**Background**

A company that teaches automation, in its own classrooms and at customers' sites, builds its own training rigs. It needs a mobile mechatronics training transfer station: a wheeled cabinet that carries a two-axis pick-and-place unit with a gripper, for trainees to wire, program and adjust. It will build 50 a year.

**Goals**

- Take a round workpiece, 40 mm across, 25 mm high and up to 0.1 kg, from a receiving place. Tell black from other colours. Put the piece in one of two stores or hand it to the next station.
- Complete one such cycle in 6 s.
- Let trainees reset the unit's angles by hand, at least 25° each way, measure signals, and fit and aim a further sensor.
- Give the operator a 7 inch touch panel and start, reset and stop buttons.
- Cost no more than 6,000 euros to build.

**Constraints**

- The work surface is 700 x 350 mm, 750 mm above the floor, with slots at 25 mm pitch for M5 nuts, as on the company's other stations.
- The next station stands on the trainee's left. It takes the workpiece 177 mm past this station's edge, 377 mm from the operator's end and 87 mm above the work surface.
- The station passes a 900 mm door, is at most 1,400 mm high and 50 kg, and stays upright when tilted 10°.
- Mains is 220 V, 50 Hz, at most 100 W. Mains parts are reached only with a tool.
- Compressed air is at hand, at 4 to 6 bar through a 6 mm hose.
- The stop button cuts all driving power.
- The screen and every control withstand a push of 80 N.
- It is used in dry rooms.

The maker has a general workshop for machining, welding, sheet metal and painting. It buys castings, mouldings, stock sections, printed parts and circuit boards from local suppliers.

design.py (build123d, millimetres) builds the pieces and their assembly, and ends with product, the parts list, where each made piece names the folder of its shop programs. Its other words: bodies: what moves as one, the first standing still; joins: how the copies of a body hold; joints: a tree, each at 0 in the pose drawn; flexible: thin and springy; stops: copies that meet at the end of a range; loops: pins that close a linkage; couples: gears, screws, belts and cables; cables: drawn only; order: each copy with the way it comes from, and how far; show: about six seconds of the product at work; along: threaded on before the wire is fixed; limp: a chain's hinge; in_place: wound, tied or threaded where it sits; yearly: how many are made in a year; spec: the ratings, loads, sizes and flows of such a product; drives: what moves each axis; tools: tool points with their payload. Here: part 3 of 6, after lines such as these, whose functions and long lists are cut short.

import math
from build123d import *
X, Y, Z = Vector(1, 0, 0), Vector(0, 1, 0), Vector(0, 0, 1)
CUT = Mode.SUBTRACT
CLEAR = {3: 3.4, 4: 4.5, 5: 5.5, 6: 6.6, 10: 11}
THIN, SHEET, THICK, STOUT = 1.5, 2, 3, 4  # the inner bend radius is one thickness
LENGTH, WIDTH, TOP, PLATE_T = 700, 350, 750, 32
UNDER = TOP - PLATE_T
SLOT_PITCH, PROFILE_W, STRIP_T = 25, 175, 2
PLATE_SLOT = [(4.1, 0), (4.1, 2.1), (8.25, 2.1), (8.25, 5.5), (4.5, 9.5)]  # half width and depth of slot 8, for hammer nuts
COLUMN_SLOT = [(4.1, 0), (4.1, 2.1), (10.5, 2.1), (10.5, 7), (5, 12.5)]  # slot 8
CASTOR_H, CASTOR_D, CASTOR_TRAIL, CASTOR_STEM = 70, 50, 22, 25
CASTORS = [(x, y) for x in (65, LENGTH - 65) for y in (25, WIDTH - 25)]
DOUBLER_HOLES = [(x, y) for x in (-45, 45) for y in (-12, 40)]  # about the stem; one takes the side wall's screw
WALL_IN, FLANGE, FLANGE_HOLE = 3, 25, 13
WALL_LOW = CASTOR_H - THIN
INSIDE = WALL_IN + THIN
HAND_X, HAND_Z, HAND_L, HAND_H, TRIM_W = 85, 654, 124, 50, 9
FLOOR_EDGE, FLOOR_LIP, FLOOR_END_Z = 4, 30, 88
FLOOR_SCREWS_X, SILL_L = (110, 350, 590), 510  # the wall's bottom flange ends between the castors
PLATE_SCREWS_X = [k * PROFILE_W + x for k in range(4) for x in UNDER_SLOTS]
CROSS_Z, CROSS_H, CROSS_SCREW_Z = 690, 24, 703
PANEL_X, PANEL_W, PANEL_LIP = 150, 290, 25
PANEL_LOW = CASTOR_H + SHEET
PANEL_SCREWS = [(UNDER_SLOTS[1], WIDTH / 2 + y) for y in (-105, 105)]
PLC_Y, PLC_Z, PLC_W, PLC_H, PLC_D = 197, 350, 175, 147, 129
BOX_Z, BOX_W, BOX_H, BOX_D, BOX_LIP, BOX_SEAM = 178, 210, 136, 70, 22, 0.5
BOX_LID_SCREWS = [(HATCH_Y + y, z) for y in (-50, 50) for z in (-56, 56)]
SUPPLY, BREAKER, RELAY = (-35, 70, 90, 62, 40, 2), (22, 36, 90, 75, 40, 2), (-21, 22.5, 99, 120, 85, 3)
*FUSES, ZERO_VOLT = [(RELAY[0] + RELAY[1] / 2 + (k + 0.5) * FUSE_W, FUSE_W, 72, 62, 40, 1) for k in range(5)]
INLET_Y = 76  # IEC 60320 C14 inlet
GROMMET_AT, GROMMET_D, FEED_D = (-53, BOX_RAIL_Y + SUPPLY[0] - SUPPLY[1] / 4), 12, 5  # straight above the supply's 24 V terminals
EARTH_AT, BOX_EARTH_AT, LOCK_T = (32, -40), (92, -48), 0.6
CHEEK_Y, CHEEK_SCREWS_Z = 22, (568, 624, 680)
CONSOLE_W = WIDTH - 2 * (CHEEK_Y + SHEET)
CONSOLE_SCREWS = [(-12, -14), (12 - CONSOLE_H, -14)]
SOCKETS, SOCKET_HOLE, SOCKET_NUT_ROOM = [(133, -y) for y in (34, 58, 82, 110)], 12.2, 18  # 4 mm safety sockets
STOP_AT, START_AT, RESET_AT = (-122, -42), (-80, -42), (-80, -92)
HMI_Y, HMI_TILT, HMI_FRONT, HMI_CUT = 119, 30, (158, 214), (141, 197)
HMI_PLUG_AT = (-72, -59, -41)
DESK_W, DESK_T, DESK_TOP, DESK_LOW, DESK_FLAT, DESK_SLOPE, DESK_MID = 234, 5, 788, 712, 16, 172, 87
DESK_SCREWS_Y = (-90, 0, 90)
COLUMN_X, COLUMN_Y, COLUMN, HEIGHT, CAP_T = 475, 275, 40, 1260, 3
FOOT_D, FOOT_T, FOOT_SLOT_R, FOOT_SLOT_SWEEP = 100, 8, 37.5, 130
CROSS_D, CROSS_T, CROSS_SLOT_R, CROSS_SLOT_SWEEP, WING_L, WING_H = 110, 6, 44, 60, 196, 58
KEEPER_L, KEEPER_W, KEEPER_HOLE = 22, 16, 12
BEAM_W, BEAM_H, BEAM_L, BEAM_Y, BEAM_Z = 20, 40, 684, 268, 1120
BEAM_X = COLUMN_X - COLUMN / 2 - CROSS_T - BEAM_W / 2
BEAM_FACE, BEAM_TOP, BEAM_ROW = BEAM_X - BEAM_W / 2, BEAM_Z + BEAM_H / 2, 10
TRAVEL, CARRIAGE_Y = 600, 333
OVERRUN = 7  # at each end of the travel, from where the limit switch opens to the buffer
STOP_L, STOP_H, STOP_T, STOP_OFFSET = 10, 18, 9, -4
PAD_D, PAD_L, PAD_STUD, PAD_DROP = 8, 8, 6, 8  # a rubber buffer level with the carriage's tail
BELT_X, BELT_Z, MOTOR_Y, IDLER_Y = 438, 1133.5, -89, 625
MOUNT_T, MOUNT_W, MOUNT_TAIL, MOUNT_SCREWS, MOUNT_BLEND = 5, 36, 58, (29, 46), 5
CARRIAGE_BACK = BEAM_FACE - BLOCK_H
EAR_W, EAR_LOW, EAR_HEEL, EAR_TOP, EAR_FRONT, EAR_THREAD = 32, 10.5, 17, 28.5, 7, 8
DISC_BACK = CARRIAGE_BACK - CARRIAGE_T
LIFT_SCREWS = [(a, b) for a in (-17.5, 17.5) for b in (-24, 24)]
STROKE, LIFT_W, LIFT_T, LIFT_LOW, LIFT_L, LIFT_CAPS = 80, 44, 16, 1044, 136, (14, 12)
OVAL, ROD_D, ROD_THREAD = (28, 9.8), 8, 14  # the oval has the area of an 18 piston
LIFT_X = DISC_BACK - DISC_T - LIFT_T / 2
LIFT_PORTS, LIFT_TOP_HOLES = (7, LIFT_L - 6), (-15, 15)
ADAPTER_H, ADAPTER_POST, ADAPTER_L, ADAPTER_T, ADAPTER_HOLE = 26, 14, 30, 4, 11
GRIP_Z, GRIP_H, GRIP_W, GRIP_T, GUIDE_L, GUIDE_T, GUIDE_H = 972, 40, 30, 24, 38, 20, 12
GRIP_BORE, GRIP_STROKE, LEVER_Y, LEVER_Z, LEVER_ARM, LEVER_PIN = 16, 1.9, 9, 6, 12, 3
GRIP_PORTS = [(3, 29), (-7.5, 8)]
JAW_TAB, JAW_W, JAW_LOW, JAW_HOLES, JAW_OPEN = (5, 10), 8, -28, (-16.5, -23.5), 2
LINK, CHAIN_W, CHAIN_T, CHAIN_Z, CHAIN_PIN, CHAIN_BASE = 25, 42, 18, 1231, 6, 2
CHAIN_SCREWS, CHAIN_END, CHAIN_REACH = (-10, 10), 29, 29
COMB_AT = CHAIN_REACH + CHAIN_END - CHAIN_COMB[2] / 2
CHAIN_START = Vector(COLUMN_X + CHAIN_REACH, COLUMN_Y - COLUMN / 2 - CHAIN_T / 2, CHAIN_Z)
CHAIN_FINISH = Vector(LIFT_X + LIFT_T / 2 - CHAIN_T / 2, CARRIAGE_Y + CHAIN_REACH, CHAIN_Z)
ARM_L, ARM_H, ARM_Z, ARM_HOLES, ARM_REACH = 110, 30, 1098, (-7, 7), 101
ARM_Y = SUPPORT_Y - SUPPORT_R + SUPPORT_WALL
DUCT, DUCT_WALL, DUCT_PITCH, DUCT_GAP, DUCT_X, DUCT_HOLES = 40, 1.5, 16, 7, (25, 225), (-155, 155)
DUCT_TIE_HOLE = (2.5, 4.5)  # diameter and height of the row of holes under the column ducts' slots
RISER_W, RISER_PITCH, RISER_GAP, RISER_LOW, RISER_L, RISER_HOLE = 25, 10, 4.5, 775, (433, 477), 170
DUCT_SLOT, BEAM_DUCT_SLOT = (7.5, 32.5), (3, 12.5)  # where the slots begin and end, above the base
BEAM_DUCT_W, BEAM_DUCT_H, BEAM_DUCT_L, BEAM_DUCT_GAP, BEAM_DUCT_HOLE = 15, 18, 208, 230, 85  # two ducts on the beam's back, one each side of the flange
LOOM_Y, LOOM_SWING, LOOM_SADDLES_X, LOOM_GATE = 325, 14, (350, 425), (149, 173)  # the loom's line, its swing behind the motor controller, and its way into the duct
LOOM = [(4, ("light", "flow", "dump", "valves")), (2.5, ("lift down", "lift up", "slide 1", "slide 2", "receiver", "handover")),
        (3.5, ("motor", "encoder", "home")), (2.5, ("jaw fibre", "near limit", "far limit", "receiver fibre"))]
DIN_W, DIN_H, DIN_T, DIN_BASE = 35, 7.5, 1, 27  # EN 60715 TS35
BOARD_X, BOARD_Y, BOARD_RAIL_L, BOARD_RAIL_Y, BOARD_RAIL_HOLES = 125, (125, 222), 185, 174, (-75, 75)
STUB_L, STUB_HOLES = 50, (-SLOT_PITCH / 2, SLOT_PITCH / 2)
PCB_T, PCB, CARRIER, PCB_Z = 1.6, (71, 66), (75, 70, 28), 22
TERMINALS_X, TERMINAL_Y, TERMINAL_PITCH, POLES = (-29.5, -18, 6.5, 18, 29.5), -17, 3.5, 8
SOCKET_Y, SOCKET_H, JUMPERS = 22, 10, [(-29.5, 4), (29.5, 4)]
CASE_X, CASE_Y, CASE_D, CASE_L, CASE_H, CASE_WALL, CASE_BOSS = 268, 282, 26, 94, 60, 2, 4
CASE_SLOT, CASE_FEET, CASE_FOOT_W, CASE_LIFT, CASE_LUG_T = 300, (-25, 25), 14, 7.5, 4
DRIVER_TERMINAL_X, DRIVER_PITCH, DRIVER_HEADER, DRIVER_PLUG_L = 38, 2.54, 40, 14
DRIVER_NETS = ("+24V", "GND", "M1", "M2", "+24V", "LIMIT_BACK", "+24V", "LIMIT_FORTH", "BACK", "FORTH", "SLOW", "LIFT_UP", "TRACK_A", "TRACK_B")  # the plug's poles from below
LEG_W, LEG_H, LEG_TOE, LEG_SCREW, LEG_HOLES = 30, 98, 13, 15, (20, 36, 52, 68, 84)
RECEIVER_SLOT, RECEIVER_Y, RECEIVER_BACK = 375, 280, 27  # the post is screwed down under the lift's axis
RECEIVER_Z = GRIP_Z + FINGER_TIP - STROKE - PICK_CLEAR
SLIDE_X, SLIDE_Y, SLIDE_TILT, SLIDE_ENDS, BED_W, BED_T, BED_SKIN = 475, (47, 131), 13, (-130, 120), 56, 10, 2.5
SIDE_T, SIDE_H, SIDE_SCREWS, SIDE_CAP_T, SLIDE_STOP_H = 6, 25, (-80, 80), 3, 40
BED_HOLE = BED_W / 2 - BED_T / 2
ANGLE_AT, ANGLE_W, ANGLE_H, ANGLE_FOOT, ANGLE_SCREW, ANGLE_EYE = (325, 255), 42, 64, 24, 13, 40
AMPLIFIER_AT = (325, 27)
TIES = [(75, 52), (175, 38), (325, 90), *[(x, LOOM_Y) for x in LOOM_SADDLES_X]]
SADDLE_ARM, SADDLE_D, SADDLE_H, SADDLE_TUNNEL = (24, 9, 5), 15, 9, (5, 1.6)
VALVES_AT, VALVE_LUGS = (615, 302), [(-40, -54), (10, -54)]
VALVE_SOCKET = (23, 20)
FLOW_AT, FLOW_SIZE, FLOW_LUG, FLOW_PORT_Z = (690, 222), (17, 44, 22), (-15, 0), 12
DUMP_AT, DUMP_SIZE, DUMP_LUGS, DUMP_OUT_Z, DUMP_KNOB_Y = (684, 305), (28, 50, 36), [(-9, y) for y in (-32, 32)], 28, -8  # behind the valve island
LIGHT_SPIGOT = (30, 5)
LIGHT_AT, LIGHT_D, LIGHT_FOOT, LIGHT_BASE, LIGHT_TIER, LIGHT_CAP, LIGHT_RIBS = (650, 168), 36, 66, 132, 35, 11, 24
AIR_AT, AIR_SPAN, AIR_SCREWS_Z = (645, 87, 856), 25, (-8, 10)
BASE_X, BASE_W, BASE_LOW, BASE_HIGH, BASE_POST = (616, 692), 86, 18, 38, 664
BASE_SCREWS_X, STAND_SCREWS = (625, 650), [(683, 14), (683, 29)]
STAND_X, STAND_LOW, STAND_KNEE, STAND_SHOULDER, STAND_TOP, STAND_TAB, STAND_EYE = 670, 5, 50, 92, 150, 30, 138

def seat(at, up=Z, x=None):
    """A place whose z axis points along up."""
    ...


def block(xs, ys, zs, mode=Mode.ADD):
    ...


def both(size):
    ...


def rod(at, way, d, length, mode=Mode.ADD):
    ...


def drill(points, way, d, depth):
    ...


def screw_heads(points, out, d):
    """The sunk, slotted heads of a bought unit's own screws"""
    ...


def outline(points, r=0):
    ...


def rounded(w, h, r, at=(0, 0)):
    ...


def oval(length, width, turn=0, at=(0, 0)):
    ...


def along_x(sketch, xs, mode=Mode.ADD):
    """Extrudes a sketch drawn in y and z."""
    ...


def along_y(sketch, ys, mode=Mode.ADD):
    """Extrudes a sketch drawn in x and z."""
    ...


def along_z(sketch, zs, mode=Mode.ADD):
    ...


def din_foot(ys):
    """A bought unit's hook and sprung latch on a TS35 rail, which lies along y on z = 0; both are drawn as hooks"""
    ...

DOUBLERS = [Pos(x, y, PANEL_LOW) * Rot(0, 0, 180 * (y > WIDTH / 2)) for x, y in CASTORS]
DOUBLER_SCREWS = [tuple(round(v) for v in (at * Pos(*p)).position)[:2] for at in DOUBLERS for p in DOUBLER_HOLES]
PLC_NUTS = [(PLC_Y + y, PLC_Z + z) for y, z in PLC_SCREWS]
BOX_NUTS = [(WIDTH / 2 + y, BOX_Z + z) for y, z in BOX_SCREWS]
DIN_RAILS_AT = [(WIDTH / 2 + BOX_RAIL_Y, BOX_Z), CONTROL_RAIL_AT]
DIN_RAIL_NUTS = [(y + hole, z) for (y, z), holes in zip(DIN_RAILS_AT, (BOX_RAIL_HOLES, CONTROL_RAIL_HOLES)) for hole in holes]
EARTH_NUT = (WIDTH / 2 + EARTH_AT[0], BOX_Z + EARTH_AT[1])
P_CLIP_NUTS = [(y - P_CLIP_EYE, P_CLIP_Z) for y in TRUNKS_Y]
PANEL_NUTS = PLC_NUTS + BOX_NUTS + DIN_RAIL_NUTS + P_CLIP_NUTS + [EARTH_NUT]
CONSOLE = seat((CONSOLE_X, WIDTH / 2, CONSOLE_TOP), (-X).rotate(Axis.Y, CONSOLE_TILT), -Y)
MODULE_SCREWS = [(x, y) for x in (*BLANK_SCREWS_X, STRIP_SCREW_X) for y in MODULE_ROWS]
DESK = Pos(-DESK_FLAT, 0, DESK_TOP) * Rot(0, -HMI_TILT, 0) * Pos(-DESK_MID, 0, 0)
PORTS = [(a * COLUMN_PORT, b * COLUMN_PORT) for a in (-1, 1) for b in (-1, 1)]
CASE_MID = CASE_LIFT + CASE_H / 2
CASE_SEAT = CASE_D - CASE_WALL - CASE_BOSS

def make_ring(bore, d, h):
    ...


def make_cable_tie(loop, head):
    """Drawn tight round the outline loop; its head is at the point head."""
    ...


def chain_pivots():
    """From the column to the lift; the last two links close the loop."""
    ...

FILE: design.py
# ---------------------------------------------------------------- bought: lift cylinder and gripper

PISTON_H = LIFT_L - sum(LIFT_CAPS) - STROKE
PISTON_LOW = LIFT_CAPS[0] + STROKE
REED_X, REED_L = -1, 30
REED_Z = [PISTON_LOW + PISTON_H / 2 - down for down in (STROKE, 0)]  # at the piston's middle, at each end of the stroke
CAP_HOLES = (-15, 15)


def reed_groove(play):
    half = [(1.8 - play, 0), (1.8 - play, 1), (2.5 - play, 1), (2.5 - play, 3 - 3 * play)]
    return outline([(REED_X + x, y) for x, y in half] + [(REED_X - x, y) for x, y in half[::-1]])


def make_lift_barrel():
    zs = (LIFT_CAPS[0], LIFT_L - LIFT_CAPS[1])
    with BuildPart() as barrel:
        along_z(rounded(LIFT_T, LIFT_W, 1.5), zs)
        along_z(oval(*OVAL, 90), zs, CUT)
        along_z(Pos(0, -LIFT_W / 2) * reed_groove(0), zs, CUT)
        drill([(LIFT_T / 2, y, BEAM_Z - LIFT_LOW + z) for y, z in LIFT_SCREWS], -X, 4, 6)
    return barrel.part


def make_lift_rod_cap():
    with BuildPart() as cap:
        along_z(rounded(LIFT_T, LIFT_W, 1.5), (0, LIFT_CAPS[0]))
        chamfer(cap.edges().group_by(Axis.Z)[0].filter_by(Axis.X), 1)
        drill([(0, 0, 0)], Z, ROD_D + 0.06, LIFT_CAPS[0])
        drill([(0, LIFT_W / 2, LIFT_PORTS[0])], -Y, 5, 5)
        drill([(0, LIFT_W / 2, LIFT_PORTS[0])], -Y, 2, 13)
        drill([(0, 10, LIFT_PORTS[0])], Z, 2, LIFT_CAPS[0])
        drill([(0, -LIFT_W / 2, LIFT_PORTS[0])], Y, 4, 8)
        drill([(-LIFT_T / 2, y, LIFT_PORTS[0]) for y in CAP_HOLES], X, 3, 2)
    return cap.part


def make_lift_end_cap():
    with BuildPart() as cap:
        along_z(rounded(LIFT_T, LIFT_W, 1.5), (LIFT_L - LIFT_CAPS[1], LIFT_L))
        along_z(Pos(0, -LIFT_W / 2) * reed_groove(0), (0, LIFT_L), CUT)
        drill([(4, LIFT_W / 2, LIFT_PORTS[1])], -Y, 5, 5)
        drill([(3, LIFT_W / 2, LIFT_PORTS[1])], -Y, 2, 15)
        drill([(3, 8, LIFT_PORTS[1])], -Z, 2, LIFT_CAPS[1])
        drill([(-2, y, LIFT_L) for y in LIFT_TOP_HOLES], -Z, 4, 8)
        drill([(-LIFT_T / 2, y, LIFT_PORTS[1]) for y in CAP_HOLES], X, 3, 2)
    return cap.part


def make_lift_piston_rod():
    with BuildPart() as piston:
        along_z(oval(OVAL[0] - 0.1, OVAL[1] - 0.1, 90), (PISTON_LOW, PISTON_LOW + PISTON_H))
        for z in (4, PISTON_H - 7):  # seal grooves
            along_z(oval(*OVAL, 90) - oval(OVAL[0] - 3, OVAL[1] - 3, 90), (PISTON_LOW + z, PISTON_LOW + z + 3), CUT)
        rod((0, 0, PISTON_LOW), -Z, ROD_D, PISTON_LOW + 2)
        rod((0, 0, -2), -Z, 6, ROD_THREAD)
    return piston.part


def make_piston_seal():
    with BuildPart() as seal:
        along_z(oval(OVAL[0] + 0.5, OVAL[1] + 0.5, 90) - oval(OVAL[0] - 3, OVAL[1] - 3, 90), (0.4, 2.6))
    return seal.part


def make_throttle():
    """Screws in along -z; the tube leaves along +x."""
    with BuildPart() as throttle:
        rod((0, 0, 0), -Z, 5, 4)
        rod((0, 0, 0), Z, 8, 13)
        rod((0, 0, 13), Z, 5, 4)
        rod((0, 0, 7.5), X, 7.6, 18)
        drill([(0, 0, -4)], Z, 2, 12)
        drill([(18, 0, 7.5)], -X, 4, 11)
        drill([(18, 0, 7.5)], -X, 2, 18)
    return throttle.part


def make_reed_switch():
    with BuildPart() as switch:
        along_z(reed_groove(0.1), both(REED_L))
        block((-4, 6), (-5, -0.1), both(REED_L))
        block((REED_X - 1.7, REED_X + 1.7), (-0.1, 0), both(REED_L))
        drill([(REED_X, -5, -10)], Y, 2.5, 8)
    return switch.part


GRIP_PISTON, LEVER_T = (20, 26), 3


def make_gripper_body():
    with BuildPart() as body:
        along_z(rounded(GRIP_T, GRIP_W, 1), (0, GRIP_H))
        along_z(rounded(GRIP_T, GUIDE_L, 1), (0, 3))
        with Locations(*[(s * GRIP_T / 2, y, GRIP_H / 2) for s in (-1, 1) for y in (-4, 4)]):  # sensor grooves
            Box(4, 3, GRIP_H, mode=CUT)
        block(both(2 * LEVER_T + 1), both(GRIP_W - 3), (0, 13), CUT)
        drill([(0, 0, 0)], Z, 12, 15)
        drill([(0, 0, 0)], Z, 6.06, GRIP_PISTON[0])
        drill([(0, 0, GRIP_PISTON[0])], Z, GRIP_BORE, GRIP_PISTON[1] - GRIP_PISTON[0] + GRIP_STROKE)
        drill([(0, 0, GRIP_PISTON[0] - 2)], Z, 10, 14)
        for s in (-1, 1):
            rod((-LEVER_T - 1, s * LEVER_Y, LEVER_Z), X, LEVER_PIN, 2 * LEVER_T + 2)
        drill([(x, -GRIP_W / 2, z) for x, z in GRIP_PORTS], Y, 5, 4.5)
        drill([(GRIP_PORTS[0][0], -GRIP_W / 2, GRIP_PORTS[0][1])], Y, 1.5, 13)
        drill([(GRIP_PORTS[1][0], -12, GRIP_PORTS[1][1])], Z, 1.5, 11.3)
        drill([(GRIP_PORTS[1][0], -12, GRIP_PISTON[0] - 1.2)], (-GRIP_PORTS[1][0], 12, 0), 1.4, 11)
        drill([(0, s * ADAPTER_HOLE, GRIP_H) for s in (-1, 1)], -Z, 3, 7)
        for s in (-1, 1):
            drill([(s * GRIP_T / 2, y, z) for y in (-10, 10) for z in (LEVER_Z, 24)], -s * X, 3, 2)  # pins and spare fixing holes
    return body.part


def make_gripper_guide():
    with BuildPart() as guide:
        block(both(GUIDE_T), both(GUIDE_L), (-GUIDE_H, 0))
        block(both(11.1), both(GUIDE_L - 3), (-GUIDE_H, -3), CUT)
        drill([(s * 5.5, 1.5 - GUIDE_L / 2, -7) for s in (-1, 1)], Y, 2.56, GUIDE_L - 3)  # ball tracks
        for s in (-1, 1):
            block(both(2 * LEVER_T + 1), (s * 4, s * 12), (-3, 0), CUT)
            drill([(x, s * GUIDE_L / 2, -3) for x in (-7.5, 7.5)], -s * Y, 3, 1)  # sunk screws of the end plates
    return guide.part


def make_gripper_piston():
    with BuildPart() as piston:
        rod((0, 0, GRIP_PISTON[0]), Z, GRIP_BORE - 0.06, GRIP_PISTON[1] - GRIP_PISTON[0])
        rod((0, 0, 12), Z, 6, GRIP_PISTON[0] - 12)
        block((-5, 5), (-2.5, 2.5), (3.5, 12.5))
        block(both(2 * LEVER_T + 0.6), (-3, 3), (0, 10.5), CUT)
        rod((-5, 0, LEVER_Z), X, LEVER_PIN, 10)
    return piston.part


def make_gripper_lever():
    with BuildPart() as lever:
        with BuildSketch(Plane.YZ.offset(0.1)):
            Circle(3.4)
            Polygon((0, -3), (0, 3), (-LEVER_Y - 1.5, 3), (-LEVER_Y - 1.5, -3), align=None)
            Polygon((-2.2, 0), (-1.2, -LEVER_ARM), (1.2, -LEVER_ARM), (2.2, 0), align=None)
            with Locations((0, -LEVER_ARM)):
                Circle(2)
            with Locations((-LEVER_Y - 1, 0)):
                SlotCenterToCenter(3, LEVER_PIN + 0.06, mode=CUT)
            Circle(LEVER_PIN / 2 + 0.03, mode=CUT)
        extrude(amount=LEVER_T, dir=X)
    return lever.part


def make_gripper_jaw():
    with BuildPart() as jaw:
        block(both(11), (3, 17.5), (0.5 - GUIDE_H, -3.05))
        for s in (-1, 1):
            rod((s * 5.5, 3, -7), Y, 2.5, 14.5)  # a row of balls
        block(both(2 * LEVER_T + 1), (LEVER_Y - 2.03, LEVER_Y + 2.03), (-9, -3), CUT)
        block(both(JAW_W), JAW_TAB, (JAW_LOW, 0.5 - GUIDE_H))
        drill([(0, JAW_TAB[0], z) for z in JAW_HOLES], Y, 3, JAW_TAB[1] - JAW_TAB[0])
    return jaw.part


def make_push_fitting():
    with BuildPart() as fitting:
        rod((0, 0, 0), -Z, 5, 3.5)
        with BuildSketch():
            RegularPolygon(4, 6, major_radius=False)
        extrude(amount=5)
        rod((0, 0, 5), Z, 7.6, 8)
        drill([(0, 0, 13)], -Z, 4, 10)
        drill([(0, 0, 13)], -Z, 2, 17)
    return fitting.part


def make_fibre_head(m, length):
    with BuildPart() as head:
        rod((0, 0, 0), -Z, m, length)
        with BuildSketch():
            RegularPolygon(0.9 * m, 6, major_radius=False)
        extrude(amount=2)
        rod((0, 0, 2), Z, m, 3)
    return head.part


# ---------------------------------------------------------------- bought: things on the plate

def duct_windows(length, pitch):
    count = int((length - pitch) // pitch)
    return [(k - (count - 1) / 2) * pitch for k in range(count)]


def make_duct(w, length, pitch, gap, holes, tie_holes=False, h=DUCT, slot=DUCT_SLOT, m=5):
    x, top, t = w / 2, h - 1.2, DUCT_WALL
    half = [(x, 0), (x, top - 5), (x - 1.6, top - 4), (x - 1.6, top - 1.5), (x - 1.1, top - 1.5), (x - 1.1, top - 1), (x - 1.8, top), (x - 3, top), (x - 3, top - 5), (x - t, top - 6), (x - t, t)]
    with BuildPart() as duct:
        along_y(outline(half + [(-a, z) for a, z in half[::-1]]), both(length))
        with Locations(*[(0, y, sum(slot) / 2) for y in duct_windows(length, pitch)]):
            Box(w, gap, slot[1] - slot[0], mode=CUT)
        if tie_holes:
            drill([(-x, y, DUCT_TIE_HOLE[1]) for y in duct_windows(length, pitch)], X, DUCT_TIE_HOLE[0], w)
        drill([(0, y, 0) for y in holes], Z, CLEAR[m], t)
    return duct.part


def make_plate_duct():
    with BuildPart() as duct:
        add(make_duct(DUCT, WIDTH, DUCT_PITCH, DUCT_GAP, DUCT_HOLES))
        block((0, DUCT), LOOM_GATE, DUCT_SLOT, CUT)  # the last finger is broken out, to let a loom in
    return duct.part


def make_duct_lid(w, length, h=DUCT):
    x, top = w / 2, h - 1.2
    half = [(x, h), (x, top - 3.5), (x - 0.9, top - 3.5), (x - 1.55, top - 1.55), (x - 1.05, top - 1.55), (x - 1.05, top)]
    with BuildPart() as lid:
        along_y(outline(half + [(-a, z) for a, z in half[::-1]]), both(length))
    return lid.part


def make_board_carrier():
    w, length, h = CARRIER
    with BuildPart() as carrier:
        block(both(w), both(length), (15, h))
        block(both(PCB[0] - 3), both(PCB[1] - 3), (16.5, h), CUT)
        block(both(PCB[0] + 0.4), both(PCB[1] + 0.4), (PCB_Z, h), CUT)
        for s in (-1, 1):
            edge = s * (PCB[0] / 2 + 0.2)
            along_y(outline([(edge, PCB_Z + PCB_T + 0.05), (edge - s * 0.7, PCB_Z + PCB_T + 0.05), (edge, h - 1)]), both(PCB[1]))
            ys = sorted((s * length / 2, s * (length / 2 - 8)))
            along_y(outline([(-w / 2 + 8, DIN_H), (w / 2, DIN_H), (w / 2, 15), (-w / 2, 15)]), ys)
            for x in (-20, -6, 8, 26):
                block((x - 5, x + 5), ys, (DIN_H + 1.5, 13.5), CUT)
            din_foot(ys)
            block(both(w - 14), (s * length / 2, s * (length / 2 - 0.6)), (h - 10, h - 3), CUT)  # takes a label
    return carrier.part


def make_spring_terminal():
    length = POLES * TERMINAL_PITCH
    with BuildPart() as terminal:
        along_y(outline([(-5, 0), (5, 0), (5, 9), (2.5, 13), (-2.5, 13), (-5, 9)]), both(length + 1))
        for k in range(POLES):
            y = (k + 0.5) * TERMINAL_PITCH - length / 2
            block((-2.2, 0), (y - 1.1, y + 1.1), (13, 14.5))
            drill([(2.5, y, 14)], -Z, 2.2, 8)
    return terminal.part


def d_shape(length, width):
    return outline([(-length / 2, -width / 2), (length / 2, -width / 2), (length / 2 - 1.5, width / 2), (1.5 - length / 2, width / 2)], 1.5)


RIBBON, D_SUB = (36, 9), (25, 8)  # IEEE 488 24-way and DA-15 shells


def make_board_socket(shell, latches):
    with BuildPart() as socket_:
        along_z(d_shape(shell[0] + 4, shell[1] + 4), (0, SOCKET_H))
        along_z(rounded(shell[0] + 18, shell[1] + 6, 5), (0, 4))
        along_z(d_shape(*shell), (4, SOCKET_H), CUT)
        for s in (-1, 1):
            rod((s * (shell[0] / 2 + 5.5), 0, 4), Z, 5, 4)
            drill([(s * (shell[0] / 2 + 5.5), 0, 8)], -Z, 2.5, 3)
            if latches:  # wire bails
                along_x(outline([(-6, 3), (6, 3), (2, 30), (-2, 30)]) - outline([(-4.8, 4), (4.8, 4), (1.1, 29), (-1.1, 29)]), sorted((s * (shell[0] / 2 + 8), s * (shell[0] / 2 + 9))))
    return socket_.part


PLUG_TOP = 44


def make_cable_plug(shell):
    w = shell[0] / 2 + 4
    with BuildPart() as plug:
        along_z(d_shape(shell[0] + 0.06, shell[1] + 0.06), (4, SOCKET_H))
        along_y(outline([(-w, SOCKET_H), (w, SOCKET_H), (w, 27), (w - 5, PLUG_TOP - 5), (5 - w, PLUG_TOP - 5), (-w, 27)], 1.5), (-7.5, 7.5))
        for s in (-1, 1):
            along_y(rounded(w, 14, 3, (0, 23)), sorted((s * 6.5, s * 7.5)), CUT)
            screw_heads([(x, s * 7.5, z) for x, z in ((3.5 - w, 15), (w - 3.5, 15), (-7, 34.5), (7, 34.5))], s * Y, 3.6)  # they close the hood and clamp the cable
            rod((s * (w + 1.2), 0, SOCKET_H), Z, 4.4, 19)  # jack screw
            block([s * (w + 1.2) + u for u in both(0.7)], both(4.4), (SOCKET_H + 18, SOCKET_H + 19), CUT)
            block((s * 6.5, s * w), both(0.4), (31, PLUG_TOP), CUT)  # seam of the two shells
        rod((0, 0, PLUG_TOP - 5), Z, 12, 5)
        with Locations((0, 0, PLUG_TOP - 3.5), (0, 0, PLUG_TOP - 1.5)):
            Torus(6, 0.5, mode=CUT)  # ribs of the strain relief
    return plug.part


def make_jumper():
    with BuildPart() as jumper:
        block((-2.5, 2.5), (-1.25, 1.25), (0, 8.5))
    return jumper.part


def driver_pole(k):
    return (k - (len(DRIVER_NETS) - 1) / 2) * DRIVER_PITCH


def make_driver_terminal():
    with BuildPart() as header:
        block((-5, 5), both(DRIVER_HEADER), (0, 8))
        block((-1, 5), both(DRIVER_HEADER - 2), (1, 7), CUT)
    return header.part


def make_driver_plug():
    """It stands out of the case's near side, with a wire hole and a lever for each pole."""
    end = 5 + DRIVER_PLUG_L
    with BuildPart() as plug:
        block((-1, 5), both(DRIVER_HEADER - 2), (0.97, 7.03))
        block((5, end), both(DRIVER_HEADER - 1), (0, 11.5))
        for y in map(driver_pole, range(len(DRIVER_NETS))):
            block((end, end + 2), (y - 1, y + 1), (0.5, 4))
            drill([(end, y, 7.5)], -X, 2, 8)
    return plug.part


def make_amplifier():
    with BuildPart() as amplifier:
        along_y(outline([(-38, DIN_H), (42, DIN_H), (42, 39), (37, 39), (33, 38), (-16, 41), (-32, 39), (-38, 35)], 1), (-5, 5))
        for s in (-1, 1):
            block((-38, 42), (s * 4.6, s * 5), (33, 33.6), CUT)  # seam of the lid
        din_foot((-5, 5))
    return amplifier.part


def make_tie_mount():
    """A four-way saddle: a tie passes through it either way, over the sunk head of its screw."""
    length, w, h = SADDLE_ARM
    with BuildPart() as mount:
        for turn in (0, 90):
            along_z(Rot(0, 0, turn) * rounded(length, w, 1.5), (0, h))
        chamfer(mount.edges().group_by(Axis.Z)[-1].filter_by(lambda e: math.hypot(e.center().X, e.center().Y) > length / 2 - 0.1 and e.geom_type == GeomType.LINE), 0.8)
        rod((0, 0, 0), Z, SADDLE_D, SADDLE_H)
        for across, along in ((SADDLE_TUNNEL[0], length), (length, SADDLE_TUNNEL[0])):
            block(both(across), both(along), (h, h + SADDLE_TUNNEL[1]), CUT)
        drill([(0, 0, SHEET)], Z, 10.5, SADDLE_H)
        drill([(0, 0, 0)], Z, CLEAR[5], SHEET)
    return mount.part


def lane(name):
    """A lead's place in the loom: across it, and above the plate."""
    z = SADDLE_H
    for room, names in LOOM:
        if name in names:
            return (names.index(name) - (len(names) - 1) / 2) * room, z + room / 2
        z += room


def make_loom_tie():
    """It goes through a saddle's tunnel and round the loom."""
    wide, narrow = [room * len(names) / 2 for room, names in (LOOM[0], LOOM[-1])]
    top = SADDLE_H + sum(room for room, _ in LOOM)
    half = [(wide, SADDLE_ARM[2] + SADDLE_TUNNEL[1]), (wide, SADDLE_H + LOOM[0][0] + LOOM[1][0]), (narrow + 0.5, top)]
    return make_cable_tie(outline(half + [(-y, z) for y, z in half[::-1]], 0.4), (0, top + 2))


def make_optical_sensor():
    """Its lug lies on x = 0, on the slide's upper end."""
    with BuildPart() as sensor:
        block((-SHEET, 0), both(BED_W - 1), (-5, 8))
        block((-6, -SHEET), both(BED_W - 10), (5, 8))
        along_y(rounded(15, 19, 2, (-11.5, 14.5)), (-28, 32))
        rod((-11.5, 32, 14.5), Y, 9, 6)
        rod((-11.5, 38, 14.5), Y, 12, 28)
        block((-19, -18.5), (-2, 28), (8, 21), CUT)
        block((-19, -18), (2, 20), (10, 19), CUT)  # display
        drill([(-19, 24, z) for z in (11.5, 17.5)], X, 3, 1)  # lamps
        with Locations(*[seat((-11.5, y, 14.5), Y) for y in (44, 56, 59, 62)]):
            Torus(6, 0.6, mode=CUT)  # the plug's nut and grip
        drill([(0, y, 0) for y in (-BED_HOLE, BED_HOLE)], -X, CLEAR[4], SHEET)
    return sensor.part


def make_flow_sensor():
    """The air passes along +y."""
    w, length, h = FLOW_SIZE
    with BuildPart() as sensor:
        along_z(rounded(w, length, 2), (0, h))
        along_z(rounded(w, 14, 3, (FLOW_LUG[0] + 1, FLOW_LUG[1])), (0, SHEET))
        rod((0, -length / 2 - 4, FLOW_PORT_Z), Y, 11, length + 8)
        drill([(0, -length / 2 - 4, FLOW_PORT_Z)], Y, 6, length + 8)
        drill([(*FLOW_LUG, 0)], Z, CLEAR[5], SHEET)
    return sensor.part


DUMP_PORTS = [(FLOW_AT[0] - DUMP_AT[0], -DUMP_SIZE[1] / 2, z) for z in (FLOW_PORT_Z, DUMP_OUT_Z)]


def make_dump_valve():
    """Inlet and outlet look toward -y, and the silencer toward +y. Without current, or with its knob turned, it shuts the inlet and vents the outlet."""
    w, length, h = DUMP_SIZE
    x = DUMP_PORTS[0][0]
    with BuildPart() as valve:
        along_z(rounded(w, length, 2), (0, h))
        for lug in DUMP_LUGS:
            along_z(rounded(12, 2 * abs(lug[1]) - length + 2, 3, (lug[0], lug[1] - math.copysign(1, lug[1]))), (0, 4))
        for port in DUMP_PORTS:
            rod(port, -Y, 11, 4)
        rod((x, length / 2, FLOW_PORT_Z), Y, 10, 14)
        rod((0, DUMP_KNOB_Y, h), Z, 24, 4)
        along_z(rounded(7, 23, 3, (0, DUMP_KNOB_Y)), (h + 4, h + 13))
        drill([(-4, DUMP_KNOB_Y + 5, h + 8.5)], X, 5, 8)  # takes a padlock
        drill([Vector(port) - Y * 4 for port in DUMP_PORTS], Y, 6, 22)
        drill([(x, DUMP_KNOB_Y - 1, FLOW_PORT_Z)], Z, 5, DUMP_OUT_Z - FLOW_PORT_Z)
        drill([(x, length / 2 + 14, FLOW_PORT_Z)], -Y, 5, 30)
        drill([(*p, 0) for p in DUMP_LUGS], Z, CLEAR[5], 4)
    return valve.part


VALVE_PORTS = [(x, z) for x in (8, 22) for z in (14, 26)]


def make_valve_island():
    with BuildPart() as island:
        block((-50, 50), (-44, 44), (0, 34))
        block((-50, -6), (-42, 44), (34, 66))
        block((-6, 34), (-40, 44), (34, 76))
        block((34, 50), (-40, 44), (34, 66))
        chamfer(island.edges().filter_by(Axis.Y).filter_by(lambda e: e.center().Z > 65 and abs(e.center().X) > 49 or e.center().Z > 75 and e.center().X > 0), 4)
        for y in (-22, -6, 10, 26):  # seams between the valve slices, and their hand overrides
            block((-6, 34), (y - 0.4, y + 0.4), (74, 76), CUT)
            block((34, 50), (y - 0.4, y + 0.4), (64, 66), CUT)
            block((49, 50), (y - 0.4, y + 0.4), (0, 66), CUT)
            drill([(24, y + 8, 76)], -Z, 5, 1.5)
        block((-2, 16), (-4, 40), (75.4, 76), CUT)  # takes the labels
        block((-50, -49.4), (-44, 44), (33.7, 34.3), CUT)  # seams of the electrical cover
        block((-20.3, -19.7), (-42, 44), (65.4, 66), CUT)
        for x in (1, 27):
            block((x - 0.3, x + 0.3), (-40, -39.4), (34, 76), CUT)
        screw_heads([(-46, -42, z) for z in (42, 56)] + [(x, -40, z) for x, z in ((-2.5, 42), (-2.5, 68), (23.5, 42), (45, 58))], -Y, 3.6)
        screw_heads([(-32, y, 66) for y in (-4, 32)], Z, 4)
        with BuildPart(mode=Mode.PRIVATE) as plug:
            along_z(d_shape(D_SUB[0] + 2, D_SUB[1] + 2), (66, 71))
            along_z(d_shape(*D_SUB), (67, 71), CUT)
        with Locations((-32, 14)):
            add(plug.part, rotation=(0, 0, 90))
        block((-42, -22), (-47, -42), (34, 62))
        block((6, 20), (-44, -40), (46, 68))
        rod((40, 35, 60), Z, 10, 22)  # knob of the regulator that holds the lift's air to 2 bar
        for x in (-14, 42):  # supply and exhaust
            rod((x, -40, 44), -Y, 12, 14)
            rod((x, -54, 44), -Y, 9, 12)
            drill([(x, -66, 44)], Y, 6, 12)
        for x, z in VALVE_PORTS:
            rod((x, -44, z), -Y, 9, 2 if z < 20 else 4)
        drill([(x, -48, z) for x, z in VALVE_PORTS], Y, 4, 12)
        for x, y in VALVE_LUGS:
            block((x - 8, x + 8), (y - 6, -44), (0, 4))
        drill([(*p, 0) for p in VALVE_LUGS], Z, CLEAR[5], 4)
        extrude(Plane(facing(-50, *VALVE_SOCKET)) * d_shape(*D_SUB), amount=4 - SOCKET_H, mode=CUT)
    return island.part

def make_light_base():
    with BuildPart() as base:
        rod((0, 0, 0), Z, LIGHT_FOOT, 4)
        rod((0, 0, 4), Z, LIGHT_D, LIGHT_BASE - 4)
        drill([(0, 0, 4)], Z, LIGHT_SPIGOT[0], LIGHT_BASE - 4)
        drill([(0, 0, 12)], -X, 6, LIGHT_D)
        drill([(s * SLOT_PITCH, 0, 0) for s in (-1, 1)], Z, CLEAR[5], 4)
    return base.part


def make_light_cap():
    with BuildPart() as cap:
        rod((0, 0, 0), Z, LIGHT_D, LIGHT_CAP)
        fillet(cap.edges().group_by(Axis.Z)[-1], 2)
        chamfer(cap.edges().group_by(Axis.Z)[0], 0.6)
        rod((0, 0, 0), -Z, *LIGHT_SPIGOT)
    return cap.part


def make_light_tier():
    with BuildPart() as tier:
        rod((0, 0, 0), Z, LIGHT_D, LIGHT_TIER)
        chamfer(tier.edges().filter_by(GeomType.CIRCLE), 0.6)
        with Locations((0, 0, LIGHT_TIER / 2)), PolarLocations(LIGHT_D / 2, LIGHT_RIBS, start_angle=180 / LIGHT_RIBS):
            Box(0.8, 1.4, LIGHT_TIER - 4, mode=CUT)
        rod((0, 0, 0), -Z, *LIGHT_SPIGOT)
        drill([(0, 0, LIGHT_TIER)], -Z, LIGHT_SPIGOT[0], LIGHT_TIER - 2)
    return tier.part


def make_air_unit():
    """Filter-regulator at +y, lubricator at -y, and the spacer with its bracket between them."""
    with BuildPart() as unit:
        for s in (-1, 1):
            along_z(rounded(40, 40, 5, (0, s * AIR_SPAN)), (-14, 12))
        along_z(rounded(40, 40, 12, (0, -AIR_SPAN)), (-29, -14))
        rod((0, AIR_SPAN, -14), -Z, 32, 34)
        block((-22, STAND_X - AIR_AT[0]), (-5, 5), (-15, 17))
        along_x(rounded(22, 12, 2), (-25, -20))  # the clamp that draws the two together
        screw_heads([(-25, y, 0) for y in (-6, 6)], -X, 5)
        rod((4, -AIR_SPAN, 12), Z, 17, 4)
        rod((4, -AIR_SPAN, 16), Z, 13, 16)  # sight dome
        fillet(unit.edges().group_by(Axis.Z)[-1], 4)
        rod((-11, -AIR_SPAN - 8, 12), Z, 9, 6)
        block((-11.5, -10.5), (-AIR_SPAN - 13, -AIR_SPAN - 3), (16.5, 18), CUT)  # slot of the oil plug
        along_y(rounded(24, 22, 3, (0, -1)), (-AIR_SPAN - 22, -AIR_SPAN - 20))
        with BuildSketch(Plane.XZ.offset(AIR_SPAN + 22)):
            RegularPolygon(7, 6, major_radius=False)
        extrude(amount=5)
        rod((0, -AIR_SPAN - 20, 0), -Y, 13, 10)
        rod((-20, AIR_SPAN, 0), -X, 12, 5)
        rod((0, AIR_SPAN + 20, 0), Y, 13, 15)  # inlet elbow for the compressor's 6 mm hose
        rod((0, AIR_SPAN + 28, 0), X, 12, 22)
        drill([(22, AIR_SPAN + 28, 0)], -X, 6, 14)
        drill([(22, AIR_SPAN + 28, 0)], -X, 4, 22)
        drill([(0, -AIR_SPAN - 30, 0)], Y, 6, 2 * AIR_SPAN + 62)
        drill([(STAND_X - AIR_AT[0], 0, z) for z in AIR_SCREWS_Z], -X, 4, 9)
    return unit.part


def make_regulator_knob():
    with BuildPart() as knob:
        along_z(rounded(40, 40, 5), (0, 12))
        rod((0, 0, 12), Z, 36, 8)
        rod((0, 0, 20), Z, 31, 7)
        with Locations((0, 0, 44)):
            Cone(14, 13, 34)
        fillet(knob.edges().group_by(Axis.Z)[-1], 2)
        with Locations((0, 0, 45)), PolarLocations(14.2, 12, start_angle=15):
            Box(2.4, 2, 26, mode=CUT)  # grip
        screw_heads([(x, y, 12) for x in (-15.5, 15.5) for y in (-15.5, 15.5)], Z, 4.5)
    return knob.part


def make_bowl(d, h, ribs=0):
    with BuildPart() as bowl:
        rod((0, 0, 0), -Z, d, h)
        fillet(bowl.edges().group_by(Axis.Z)[0], d / 4)
        drill([(0, 0, 0)], -Z, d - 5, h - d / 4)
        if ribs:
            with Locations((0, 0, (d / 4 - h) / 2)), PolarLocations(d / 2, ribs, start_angle=180 / ribs):
                Box(1.4, 3, h - d / 4 - 6, mode=CUT)
        else:
            rod((0, 0, -h), -Z, 7, 7)  # drain
    return bowl.part


def make_gauge():
    with BuildPart() as gauge:
        rod((0, 0, 0), Z, 40, 22)
        fillet(gauge.edges().group_by(Axis.Z)[0], 4)
        drill([(0, 0, 22)], -Z, 35, 3)
        rod((0, 0, 19), Z, 4, 2.5)
        along_y(rounded(5, 11, 1, (0, 11)), (19, 21))  # vent plug
        along_z(outline([(-5, -5.8), (9, 9), (-5.8, -5)]), (20.6, 21.2))
    return gauge.part


def make_gauge_dial():
    with BuildPart() as dial:
        add(make_ring(4, 35, 1))
        with Locations((0, 0, 1)), PolarLocations(14, 11, start_angle=-45, angular_range=270, endpoint=True):
            Box(4, 0.6, 0.6, mode=CUT)
    return dial.part


# ---------------------------------------------------------------- where everything stands

def seats(points, up=Z):
    return [seat(p, up) for p in points]


def facing(x, y, z):
    """On a face that looks toward the touch panel, with y upward."""
    return seat((x, y, z), -X, -Y)


def under_lip(slot, places):
    return [at * Pos(0, 0, -slot[1][1]) for at in places]


def on_plate(points, lift=0):
    return [Pos(x, y, TOP + lift) for x, y in points]


def turned(place):
    """The place, and its twin half a turn about the station's middle."""
    return [place, Pos(LENGTH, WIDTH) * Rot(0, 0, 180) * place]


def pair(frame, place):
    return [frame * place, frame * Rot(0, 0, 180) * place]


WALL_ROWS = (FLANGE_HOLE, WIDTH - FLANGE_HOLE)
WALLS = turned(Pos(LENGTH / 2, 0, 0))
CROSS_RAILS = turned(Pos(INSIDE, WIDTH / 2, CROSS_Z))
HMI = Pos(0, HMI_Y, 0) * DESK
CLIPS = pair(HMI, Pos(0, (HMI_CUT[1] - 1) / 2, 0))
BOX = Pos(PANEL_X, WIDTH / 2, BOX_Z)
EARTHS = [facing(PANEL_X, *EARTH_NUT) * Rot(0, 0, 90), BOX * seat((THIN - BOX_D, *BOX_EARTH_AT), X, Z)]
INLET = BOX * facing(-BOX_D, INLET_Y, 0)
STOP_BUTTON, START_BUTTON, RESET_BUTTON = [CONSOLE * Pos(*p) for p in (STOP_AT, START_AT, RESET_AT)]
BOX_LID_SEATS = [BOX * facing(-BOX_D - THIN, *p) for p in BOX_LID_SCREWS]
BOX_RAIL, CONTROL_RAIL = [seat((PANEL_X, *p), -X, Z) for p in DIN_RAILS_AT]
FUSE_NAMES = ("Drive fuse", "Control fuse", "Digital sensor fuse", "Analogue sensor fuse")
COLUMN_FACE, COLUMN_BACK = COLUMN_X - COLUMN / 2, COLUMN_X + COLUMN / 2
COLUMN_SIDES = (COLUMN_Y - COLUMN / 2, COLUMN_Y + COLUMN / 2)
CROSSING = facing(COLUMN_FACE, COLUMN_Y, BEAM_Z)
CROSSING_SCREWS_Z = [BEAM_Z + s * r for r in (CROSS_SLOT_R, CROSS_D / 2 + KEEPER_HOLE) for s in (-1, 1)]
RISERS = [seat((COLUMN_X, y, RISER_LOW + length / 2), way, X) for y, length, way in zip(COLUMN_SIDES, RISER_L, (-Y, Y))]
BEAM_DUCTS_Y = [COLUMN_Y + y for y in both(BEAM_DUCT_GAP + BEAM_DUCT_L)]
BEAM_DUCTS = [seat((BEAM_X + BEAM_W / 2, y, BEAM_Z - BEAM_ROW), X, Z) for y in BEAM_DUCTS_Y]
LIMITS_Y = [BEAM_Y + y for y in both(TRAVEL + 2 * OVERRUN)]
STOPS_Y = [y + s * ((EAR_W + STOP_L) / 2 + PAD_L) for y, s in zip(LIMITS_Y, (-1, 1))]
HANDOVER_Y = 527
SWITCHES_Y = (CARRIAGE_Y, HANDOVER_Y)  # home, and the next station
SLOT_SWITCHES_Y = (*SLIDE_Y, RECEIVER_Y)
SLOT_SWITCHES, LIMIT_SWITCHES = [[seat((BEAM_X, y, BEAM_TOP - BEAM_H), -Z, Y) for y in ys] for ys in (SLOT_SWITCHES_Y, LIMITS_Y)]
MOUNT_SCREWS_Y = [MOTOR_Y + y for y in MOUNT_SCREWS] + [IDLER_Y - y for y in MOUNT_SCREWS]
MOTOR = Pos(BELT_X, MOTOR_Y, BEAM_TOP + MOUNT_T)
MOTOR_TIE_Z = 37
MOTOR_TIE = MOTOR * Pos(0, 0, MOTOR_TIE_Z) * Rot(0, 0, -40)
IDLER = Pos(BELT_X, IDLER_Y, BELT_Z)
CARRIAGE = Pos(CARRIAGE_BACK, CARRIAGE_Y, BEAM_Z)
DISC = facing(DISC_BACK, CARRIAGE_Y, BEAM_Z)
LIFT = Pos(LIFT_X, CARRIAGE_Y, LIFT_LOW)
GRIP = Pos(LIFT_X, CARRIAGE_Y, GRIP_Z)
FINGERS = pair(GRIP, Pos(0, JAW_OPEN, 0))
GRIP_FITTINGS = [GRIP * seat((x, -GRIP_W / 2, z), -Y) for x, z in GRIP_PORTS]
THROTTLES = [LIFT * seat((x, LIFT_W / 2, z), Y, way) for x, z, way in zip((0, 4), LIFT_PORTS, (Z, X))]
GUIDE = LIFT * Pos(0, -LIFT_W / 2, LIFT_PORTS[0])
REEDS = [LIFT * Pos(0, -LIFT_W / 2, z) for z in REED_Z]
PIVOTS = chain_pivots()
LINKS = [seat(a, Z, b - a) for a, b in zip(PIVOTS, PIVOTS[1:])]
CHAIN_ENDS = [Pos(CHAIN_START), Pos(CHAIN_FINISH) * Rot(0, 0, -90)]
COMBS = [at * seat((s * COMB_AT, 0, 0), X, Y) for at, s in zip(CHAIN_ENDS, (-1, 1))]
ARM = Pos(COLUMN_BACK, COLUMN_Y, ARM_Z)
SLIDES = [Pos(SLIDE_X, y, TOP + LEG_HOLES[2]) * Rot(0, SLIDE_TILT, 0) for y in SLIDE_Y]
SLIDE_OUT = BED_W / 2 + SIDE_T
RAIL_PLATES = [at * seat((x, s * SLIDE_OUT, 0), s * Y, -s * X) for at in SLIDES for s in (-1, 1) for x in SIDE_SCREWS]
SLIDE_LEGS = [(SLIDE_X, y - SLIDE_OUT - THICK + LEG_SCREW) for y in SLIDE_Y]
RECEIVER, RECEIVER_BOLT = Pos(LIFT_X, RECEIVER_Y, RECEIVER_Z), (RECEIVER_SLOT, RECEIVER_Y)
ANALOGUE, DIGITAL = [Pos(BOARD_X, y, TOP + PCB_Z + PCB_T) for y in BOARD_Y]
CASE = Pos(CASE_X, CASE_Y, TOP)
DRIVER = facing(CASE_X + CASE_SEAT, CASE_Y, TOP + CASE_MID)
AIR = Pos(*AIR_AT)
STAND = Pos(STAND_X, AIR_AT[1], TOP)
LIGHT = Pos(*LIGHT_AT, TOP)
VALVES = Pos(*VALVES_AT, TOP)
FLOW = Pos(*FLOW_AT, TOP)
DUMP = Pos(*DUMP_AT, TOP)
VALVE_PLUG = VALVES * facing(SOCKET_H - 50, *VALVE_SOCKET)

# Screws into the plate's slots: x, y and the thickness that each holds down
FOOT_BOLTS = [(COLUMN_X, COLUMN_Y + s * FOOT_SLOT_R, FOOT_T) for s in (-1, 1)]
LUG_BOLTS = ([(at[0] + x, at[1] + y, 4) for at, lugs in ((VALVES_AT, VALVE_LUGS), (DUMP_AT, DUMP_LUGS)) for x, y in lugs]
             + [(LIGHT_AT[0] + s * SLOT_PITCH, LIGHT_AT[1], 4) for s in (-1, 1)])
FITTING_BOLTS = ([(x, WIDTH / 2 + y, DUCT_WALL) for x in DUCT_X for y in DUCT_HOLES] + [(BOARD_X, BOARD_RAIL_Y + y, DIN_T) for y in BOARD_RAIL_HOLES]
                 + [(CASE_SLOT, CASE_Y + y, CASE_LUG_T) for y in CASE_FEET] + [(AMPLIFIER_AT[0], AMPLIFIER_AT[1] + y, DIN_T) for y in STUB_HOLES]
                 + [(*p, THICK) for p in SLIDE_LEGS] + [(*RECEIVER_BOLT, STOUT)]
                 + [(*p, SHEET) for p in [ANGLE_AT, *TIES, *[(x, AIR_AT[1]) for x in BASE_SCREWS_X], (FLOW_AT[0] + FLOW_LUG[0], FLOW_AT[1] + FLOW_LUG[1])]])
SILL_SCREWS = [(x, y) for x in FLOOR_SCREWS_X for y in WALL_ROWS]
UNDER_BOLTS = [(x, y, THIN) for x in PLATE_SCREWS_X for y in WALL_ROWS] + [(*p, SHEET) for p in PANEL_SCREWS]

CLINCHED = {
    **{f"Castor doubler-{k}": [at * Pos(*p, STOUT) for p in DOUBLER_HOLES] for k, at in enumerate(DOUBLERS, 1)},
    "Floor-1": [*seats([(FLOOR_SCREWS_X[1], y, PANEL_LOW) for y in WALL_ROWS]), *[at for y in WALL_ROWS for at in turned(seat((INSIDE + SHEET, y, FLOOR_END_Z), X))]],
    "Side wall-1": seats([(INSIDE, WALL_ROWS[0], z) for z in CHEEK_SCREWS_Z], X),
    "Side wall-2": seats([(INSIDE, WALL_ROWS[1], z) for z in CHEEK_SCREWS_Z], X),
    **{f"Cross rail-{k}": [at * seat((SHEET, y - WIDTH / 2, CROSS_SCREW_Z - CROSS_Z), X) for y in WALL_ROWS] for k, at in enumerate(CROSS_RAILS, 1)},
    "Controller panel-1": [*seats([(PANEL_X + SHEET, y, z) for y, z in PANEL_NUTS], X), *seats([(*p, PANEL_LOW + SHEET) for p in PANEL_SCREWS])],
    "Power box-1": [BOX * seat((-BOX_D, *BOX_EARTH_AT), -X), *[BOX * seat((THIN - BOX_D, *p), X) for p in BOX_LID_SCREWS]],
    "Console front-1": [*[CONSOLE * seat((s * (CONSOLE_W / 2 - SHEET), y, z), -s * X) for s in (-1, 1) for y, z in CONSOLE_SCREWS],
                        *[CONSOLE * seat((*p, -SHEET), -Z) for p in MODULE_SCREWS]],
    "Chain bracket-1": seats([(LIFT_X + LIFT_T / 2 + SHEET, CARRIAGE_Y, CHAIN_Z + z) for z in CHAIN_SCREWS], X),
    "Support arm-1": seats([(COLUMN_BACK + ARM_REACH, ARM_Y + STOUT, ARM_Z + z) for z in ARM_HOLES], Y),
    "Air unit stand-1": [seat((x, AIR_AT[1] + s * (BASE_W / 2 - 2 * SHEET), TOP + z), -s * Y) for s in (-1, 1) for x, z in STAND_SCREWS],
}

AT = {
    "Floor": [Pos(0, 0, CASTOR_H)],
    "Side wall": WALLS,
    "Cross rail": CROSS_RAILS,
    "Clinch nut": [at for nuts in CLINCHED.values() for at in nuts],
    "Castor fork": [Pos(x, y, CASTOR_H) * Rot(0, 0, 180 * (x < LENGTH / 2)) for x, y in CASTORS],
    "Castor wheel": [Pos(x + math.copysign(CASTOR_TRAIL, x - LENGTH / 2), y, CASTOR_D / 2) for x, y in CASTORS],
    "Castor doubler": DOUBLERS,
    "Doubler screw": seats([(*p, WALL_LOW if p in SILL_SCREWS else CASTOR_H) for p in DOUBLER_SCREWS], -Z),
    "Castor washer": [Pos(*p, PANEL_LOW + STOUT) for p in CASTORS],
    "Castor nut": [Pos(*p, PANEL_LOW + STOUT + 2) for p in CASTORS],
    "Cabinet screw": [*seats([(*p, WALL_LOW) for p in SILL_SCREWS if p not in DOUBLER_SCREWS], -Z),
                      *[at for y in WALL_ROWS for z in (FLOOR_END_Z, CROSS_SCREW_Z) for at in turned(seat((WALL_IN, y, z), -X))]],
    "Hand-hole trim": [at for x in (HAND_X, LENGTH - HAND_X) for at in turned(seat((x, 0, HAND_Z), -Y, X))],
    "Controller panel": [Pos(PANEL_X, WIDTH / 2, 0)],
    "Panel screw": seats([(*p, CASTOR_H) for p in PANEL_SCREWS], -Z),
    "Supply rail": [BOX_RAIL],
    "Control rail": [CONTROL_RAIL],
    "Supply rail screw": seats([(PANEL_X - DIN_T, y, z) for y, z in DIN_RAIL_NUTS], -X),
    "Power supply": [BOX_RAIL * Pos(0, SUPPLY[0], 0)],
    "Circuit breaker": [BOX_RAIL * Pos(0, BREAKER[0], 0)],
    "Safety relay": [CONTROL_RAIL * Pos(0, RELAY[0], 0)],
    **{name: [CONTROL_RAIL * Pos(0, fuse[0], 0)] for name, fuse in zip(FUSE_NAMES, FUSES)},
    "Zero-volt terminal": [CONTROL_RAIL * Pos(0, ZERO_VOLT[0], 0)],
    "Earth lock washer": EARTHS,
    "Earth tag": [at * Pos(0, 0, LOCK_T) for at in EARTHS],
    "Earth screw": [at * Pos(0, 0, LOCK_T + 0.8) for at in EARTHS],
    "Power box": [BOX],
    "Mains inlet": [INLET],
    "Mains rocker": [INLET],
    "Grommet": [BOX * Pos(*GROMMET_AT, BOX_H / 2)],
    "Box screw": seats([(PANEL_X - THIN, y, z) for y, z in BOX_NUTS], -X),
    "Box lid": [BOX],
    "Box lid washer": BOX_LID_SEATS,
    "Box lid screw": [at * Pos(0, 0, LOCK_T) for at in BOX_LID_SEATS],
    "PLC": [Pos(PANEL_X, PLC_Y, PLC_Z)],
    "PLC screw": seats([(PANEL_X - 4, y, z) for y, z in PLC_NUTS], -X),
    "Cable P-clip": [facing(PANEL_X, *p) for p in P_CLIP_NUTS],
    "P-clip screw": seats([(PANEL_X - SHEET, *p) for p in P_CLIP_NUTS], -X),
    "Plate end profile": turned(Pos(0, WIDTH / 2, UNDER)),
    "Plate middle profile": [Pos(k * PROFILE_W, WIDTH / 2, UNDER) for k in (1, 2)],
    "Edge strip": [seat((0, y, UNDER), -Y, X) for y in (STRIP_T, WIDTH)],
    "Plate nut": under_lip(PLATE_SLOT, [*[seat((x, y, TOP), Z, Y) for x, y, _ in FOOT_BOLTS + LUG_BOLTS + FITTING_BOLTS],
                  *[seat((x, y, UNDER), -Z, Y) for x, y, _ in UNDER_BOLTS],
                  *[seat((0, HMI_Y + y, TOP - PLATE_T / 2), -X, Y) for y in DESK_SCREWS_Y]]),
    "Plate screw": seats([(x, y, UNDER - t) for x, y, t in UNDER_BOLTS], -Z),
    "Near cheek": [Pos(0, 0, 0)],
    "Far cheek": [Pos(0, WIDTH, 0)],
    "Cheek screw": seats([(WALL_IN - SHEET, y, z) for y in WALL_ROWS for z in CHEEK_SCREWS_Z], -X),
    "Console front": [CONSOLE],
    "Console screw": [CONSOLE * seat((s * (CONSOLE_W / 2 + SHEET), y, z), s * X) for s in (-1, 1) for y, z in CONSOLE_SCREWS],
    "Console blank": [CONSOLE],
    "Socket strip": [CONSOLE],
    "Module screw": [CONSOLE * Pos(*p, THIN) for p in MODULE_SCREWS],
    "Signal socket": [CONSOLE * Pos(*p, THIN) for p in SOCKETS[:-1]],
    "Ground socket": [CONSOLE * Pos(*SOCKETS[-1], THIN)],
    "Socket nut": [CONSOLE * seat((*p, 0), -Z) for p in SOCKETS],
    "Emergency stop body": [STOP_BUTTON],
    "Emergency stop head": [STOP_BUTTON],
    "Emergency stop nut": [STOP_BUTTON],
    "Emergency stop contacts": [STOP_BUTTON],
    "Button barrel": [START_BUTTON, RESET_BUTTON],
    "Push button": [START_BUTTON, RESET_BUTTON],
    "Button nut": [START_BUTTON, RESET_BUTTON],
    "Button contacts": [START_BUTTON, RESET_BUTTON],
    "Touch panel bracket": [Pos(0, HMI_Y, 0)],
    "Bracket screw": seats([(-DESK_T, HMI_Y + y, TOP - PLATE_T / 2) for y in DESK_SCREWS_Y], -X),
    "Touch panel": [HMI],
    "Touch panel frame": [HMI],
    "Touch screen": [HMI],
    "Screen gasket": [HMI],
    "Touch panel plug": [HMI * Pos(*HMI_PLUG_AT)],
    "Panel clip": CLIPS,
    "Clip screw": [at * seat((0, 4.5, -DESK_T - 25), -Z) for at in CLIPS],
    "Foot flange": [Pos(COLUMN_X, COLUMN_Y, TOP)],
    "Column": [Pos(COLUMN_X, COLUMN_Y, TOP + FOOT_T)],
    "Column screw": seats([(COLUMN_X + x, COLUMN_Y + y, TOP) for x, y in PORTS], -Z),
    "Foot washer": seats([(x, y, TOP + t) for x, y, t in FOOT_BOLTS]),
    "Foot screw": seats([(x, y, TOP + t + 1) for x, y, t in FOOT_BOLTS]),  # hexagon heads, which a spanner reaches under the ducts
    "Column nut": under_lip(COLUMN_SLOT, [*[seat((COLUMN_FACE, COLUMN_Y, z), -X, Z) for z in CROSSING_SCREWS_Z],
                   *[seat((COLUMN_BACK, COLUMN_Y, ARM_Z + z), X, Z) for z in ARM_HOLES],
                   *[at * seat((0, s * RISER_HOLE, 0), Z, Y) for at in RISERS for s in (-1, 1)],
                   *[seat((COLUMN_X, COLUMN_SIDES[0], CHAIN_Z + z), -Y, Z) for z in CHAIN_SCREWS]]),
    "Column cap": [Pos(COLUMN_X, COLUMN_Y, HEIGHT - CAP_T)],
    "Beam flange": [CROSSING],
    "Flange stop": pair(CROSSING, Pos(0, CROSS_D / 2, 0)),
    "Flange screw": seats([(COLUMN_FACE - CROSS_T, COLUMN_Y, z) for z in CROSSING_SCREWS_Z], -X),
    "Beam": [Pos(BEAM_X, BEAM_Y, BEAM_Z)],
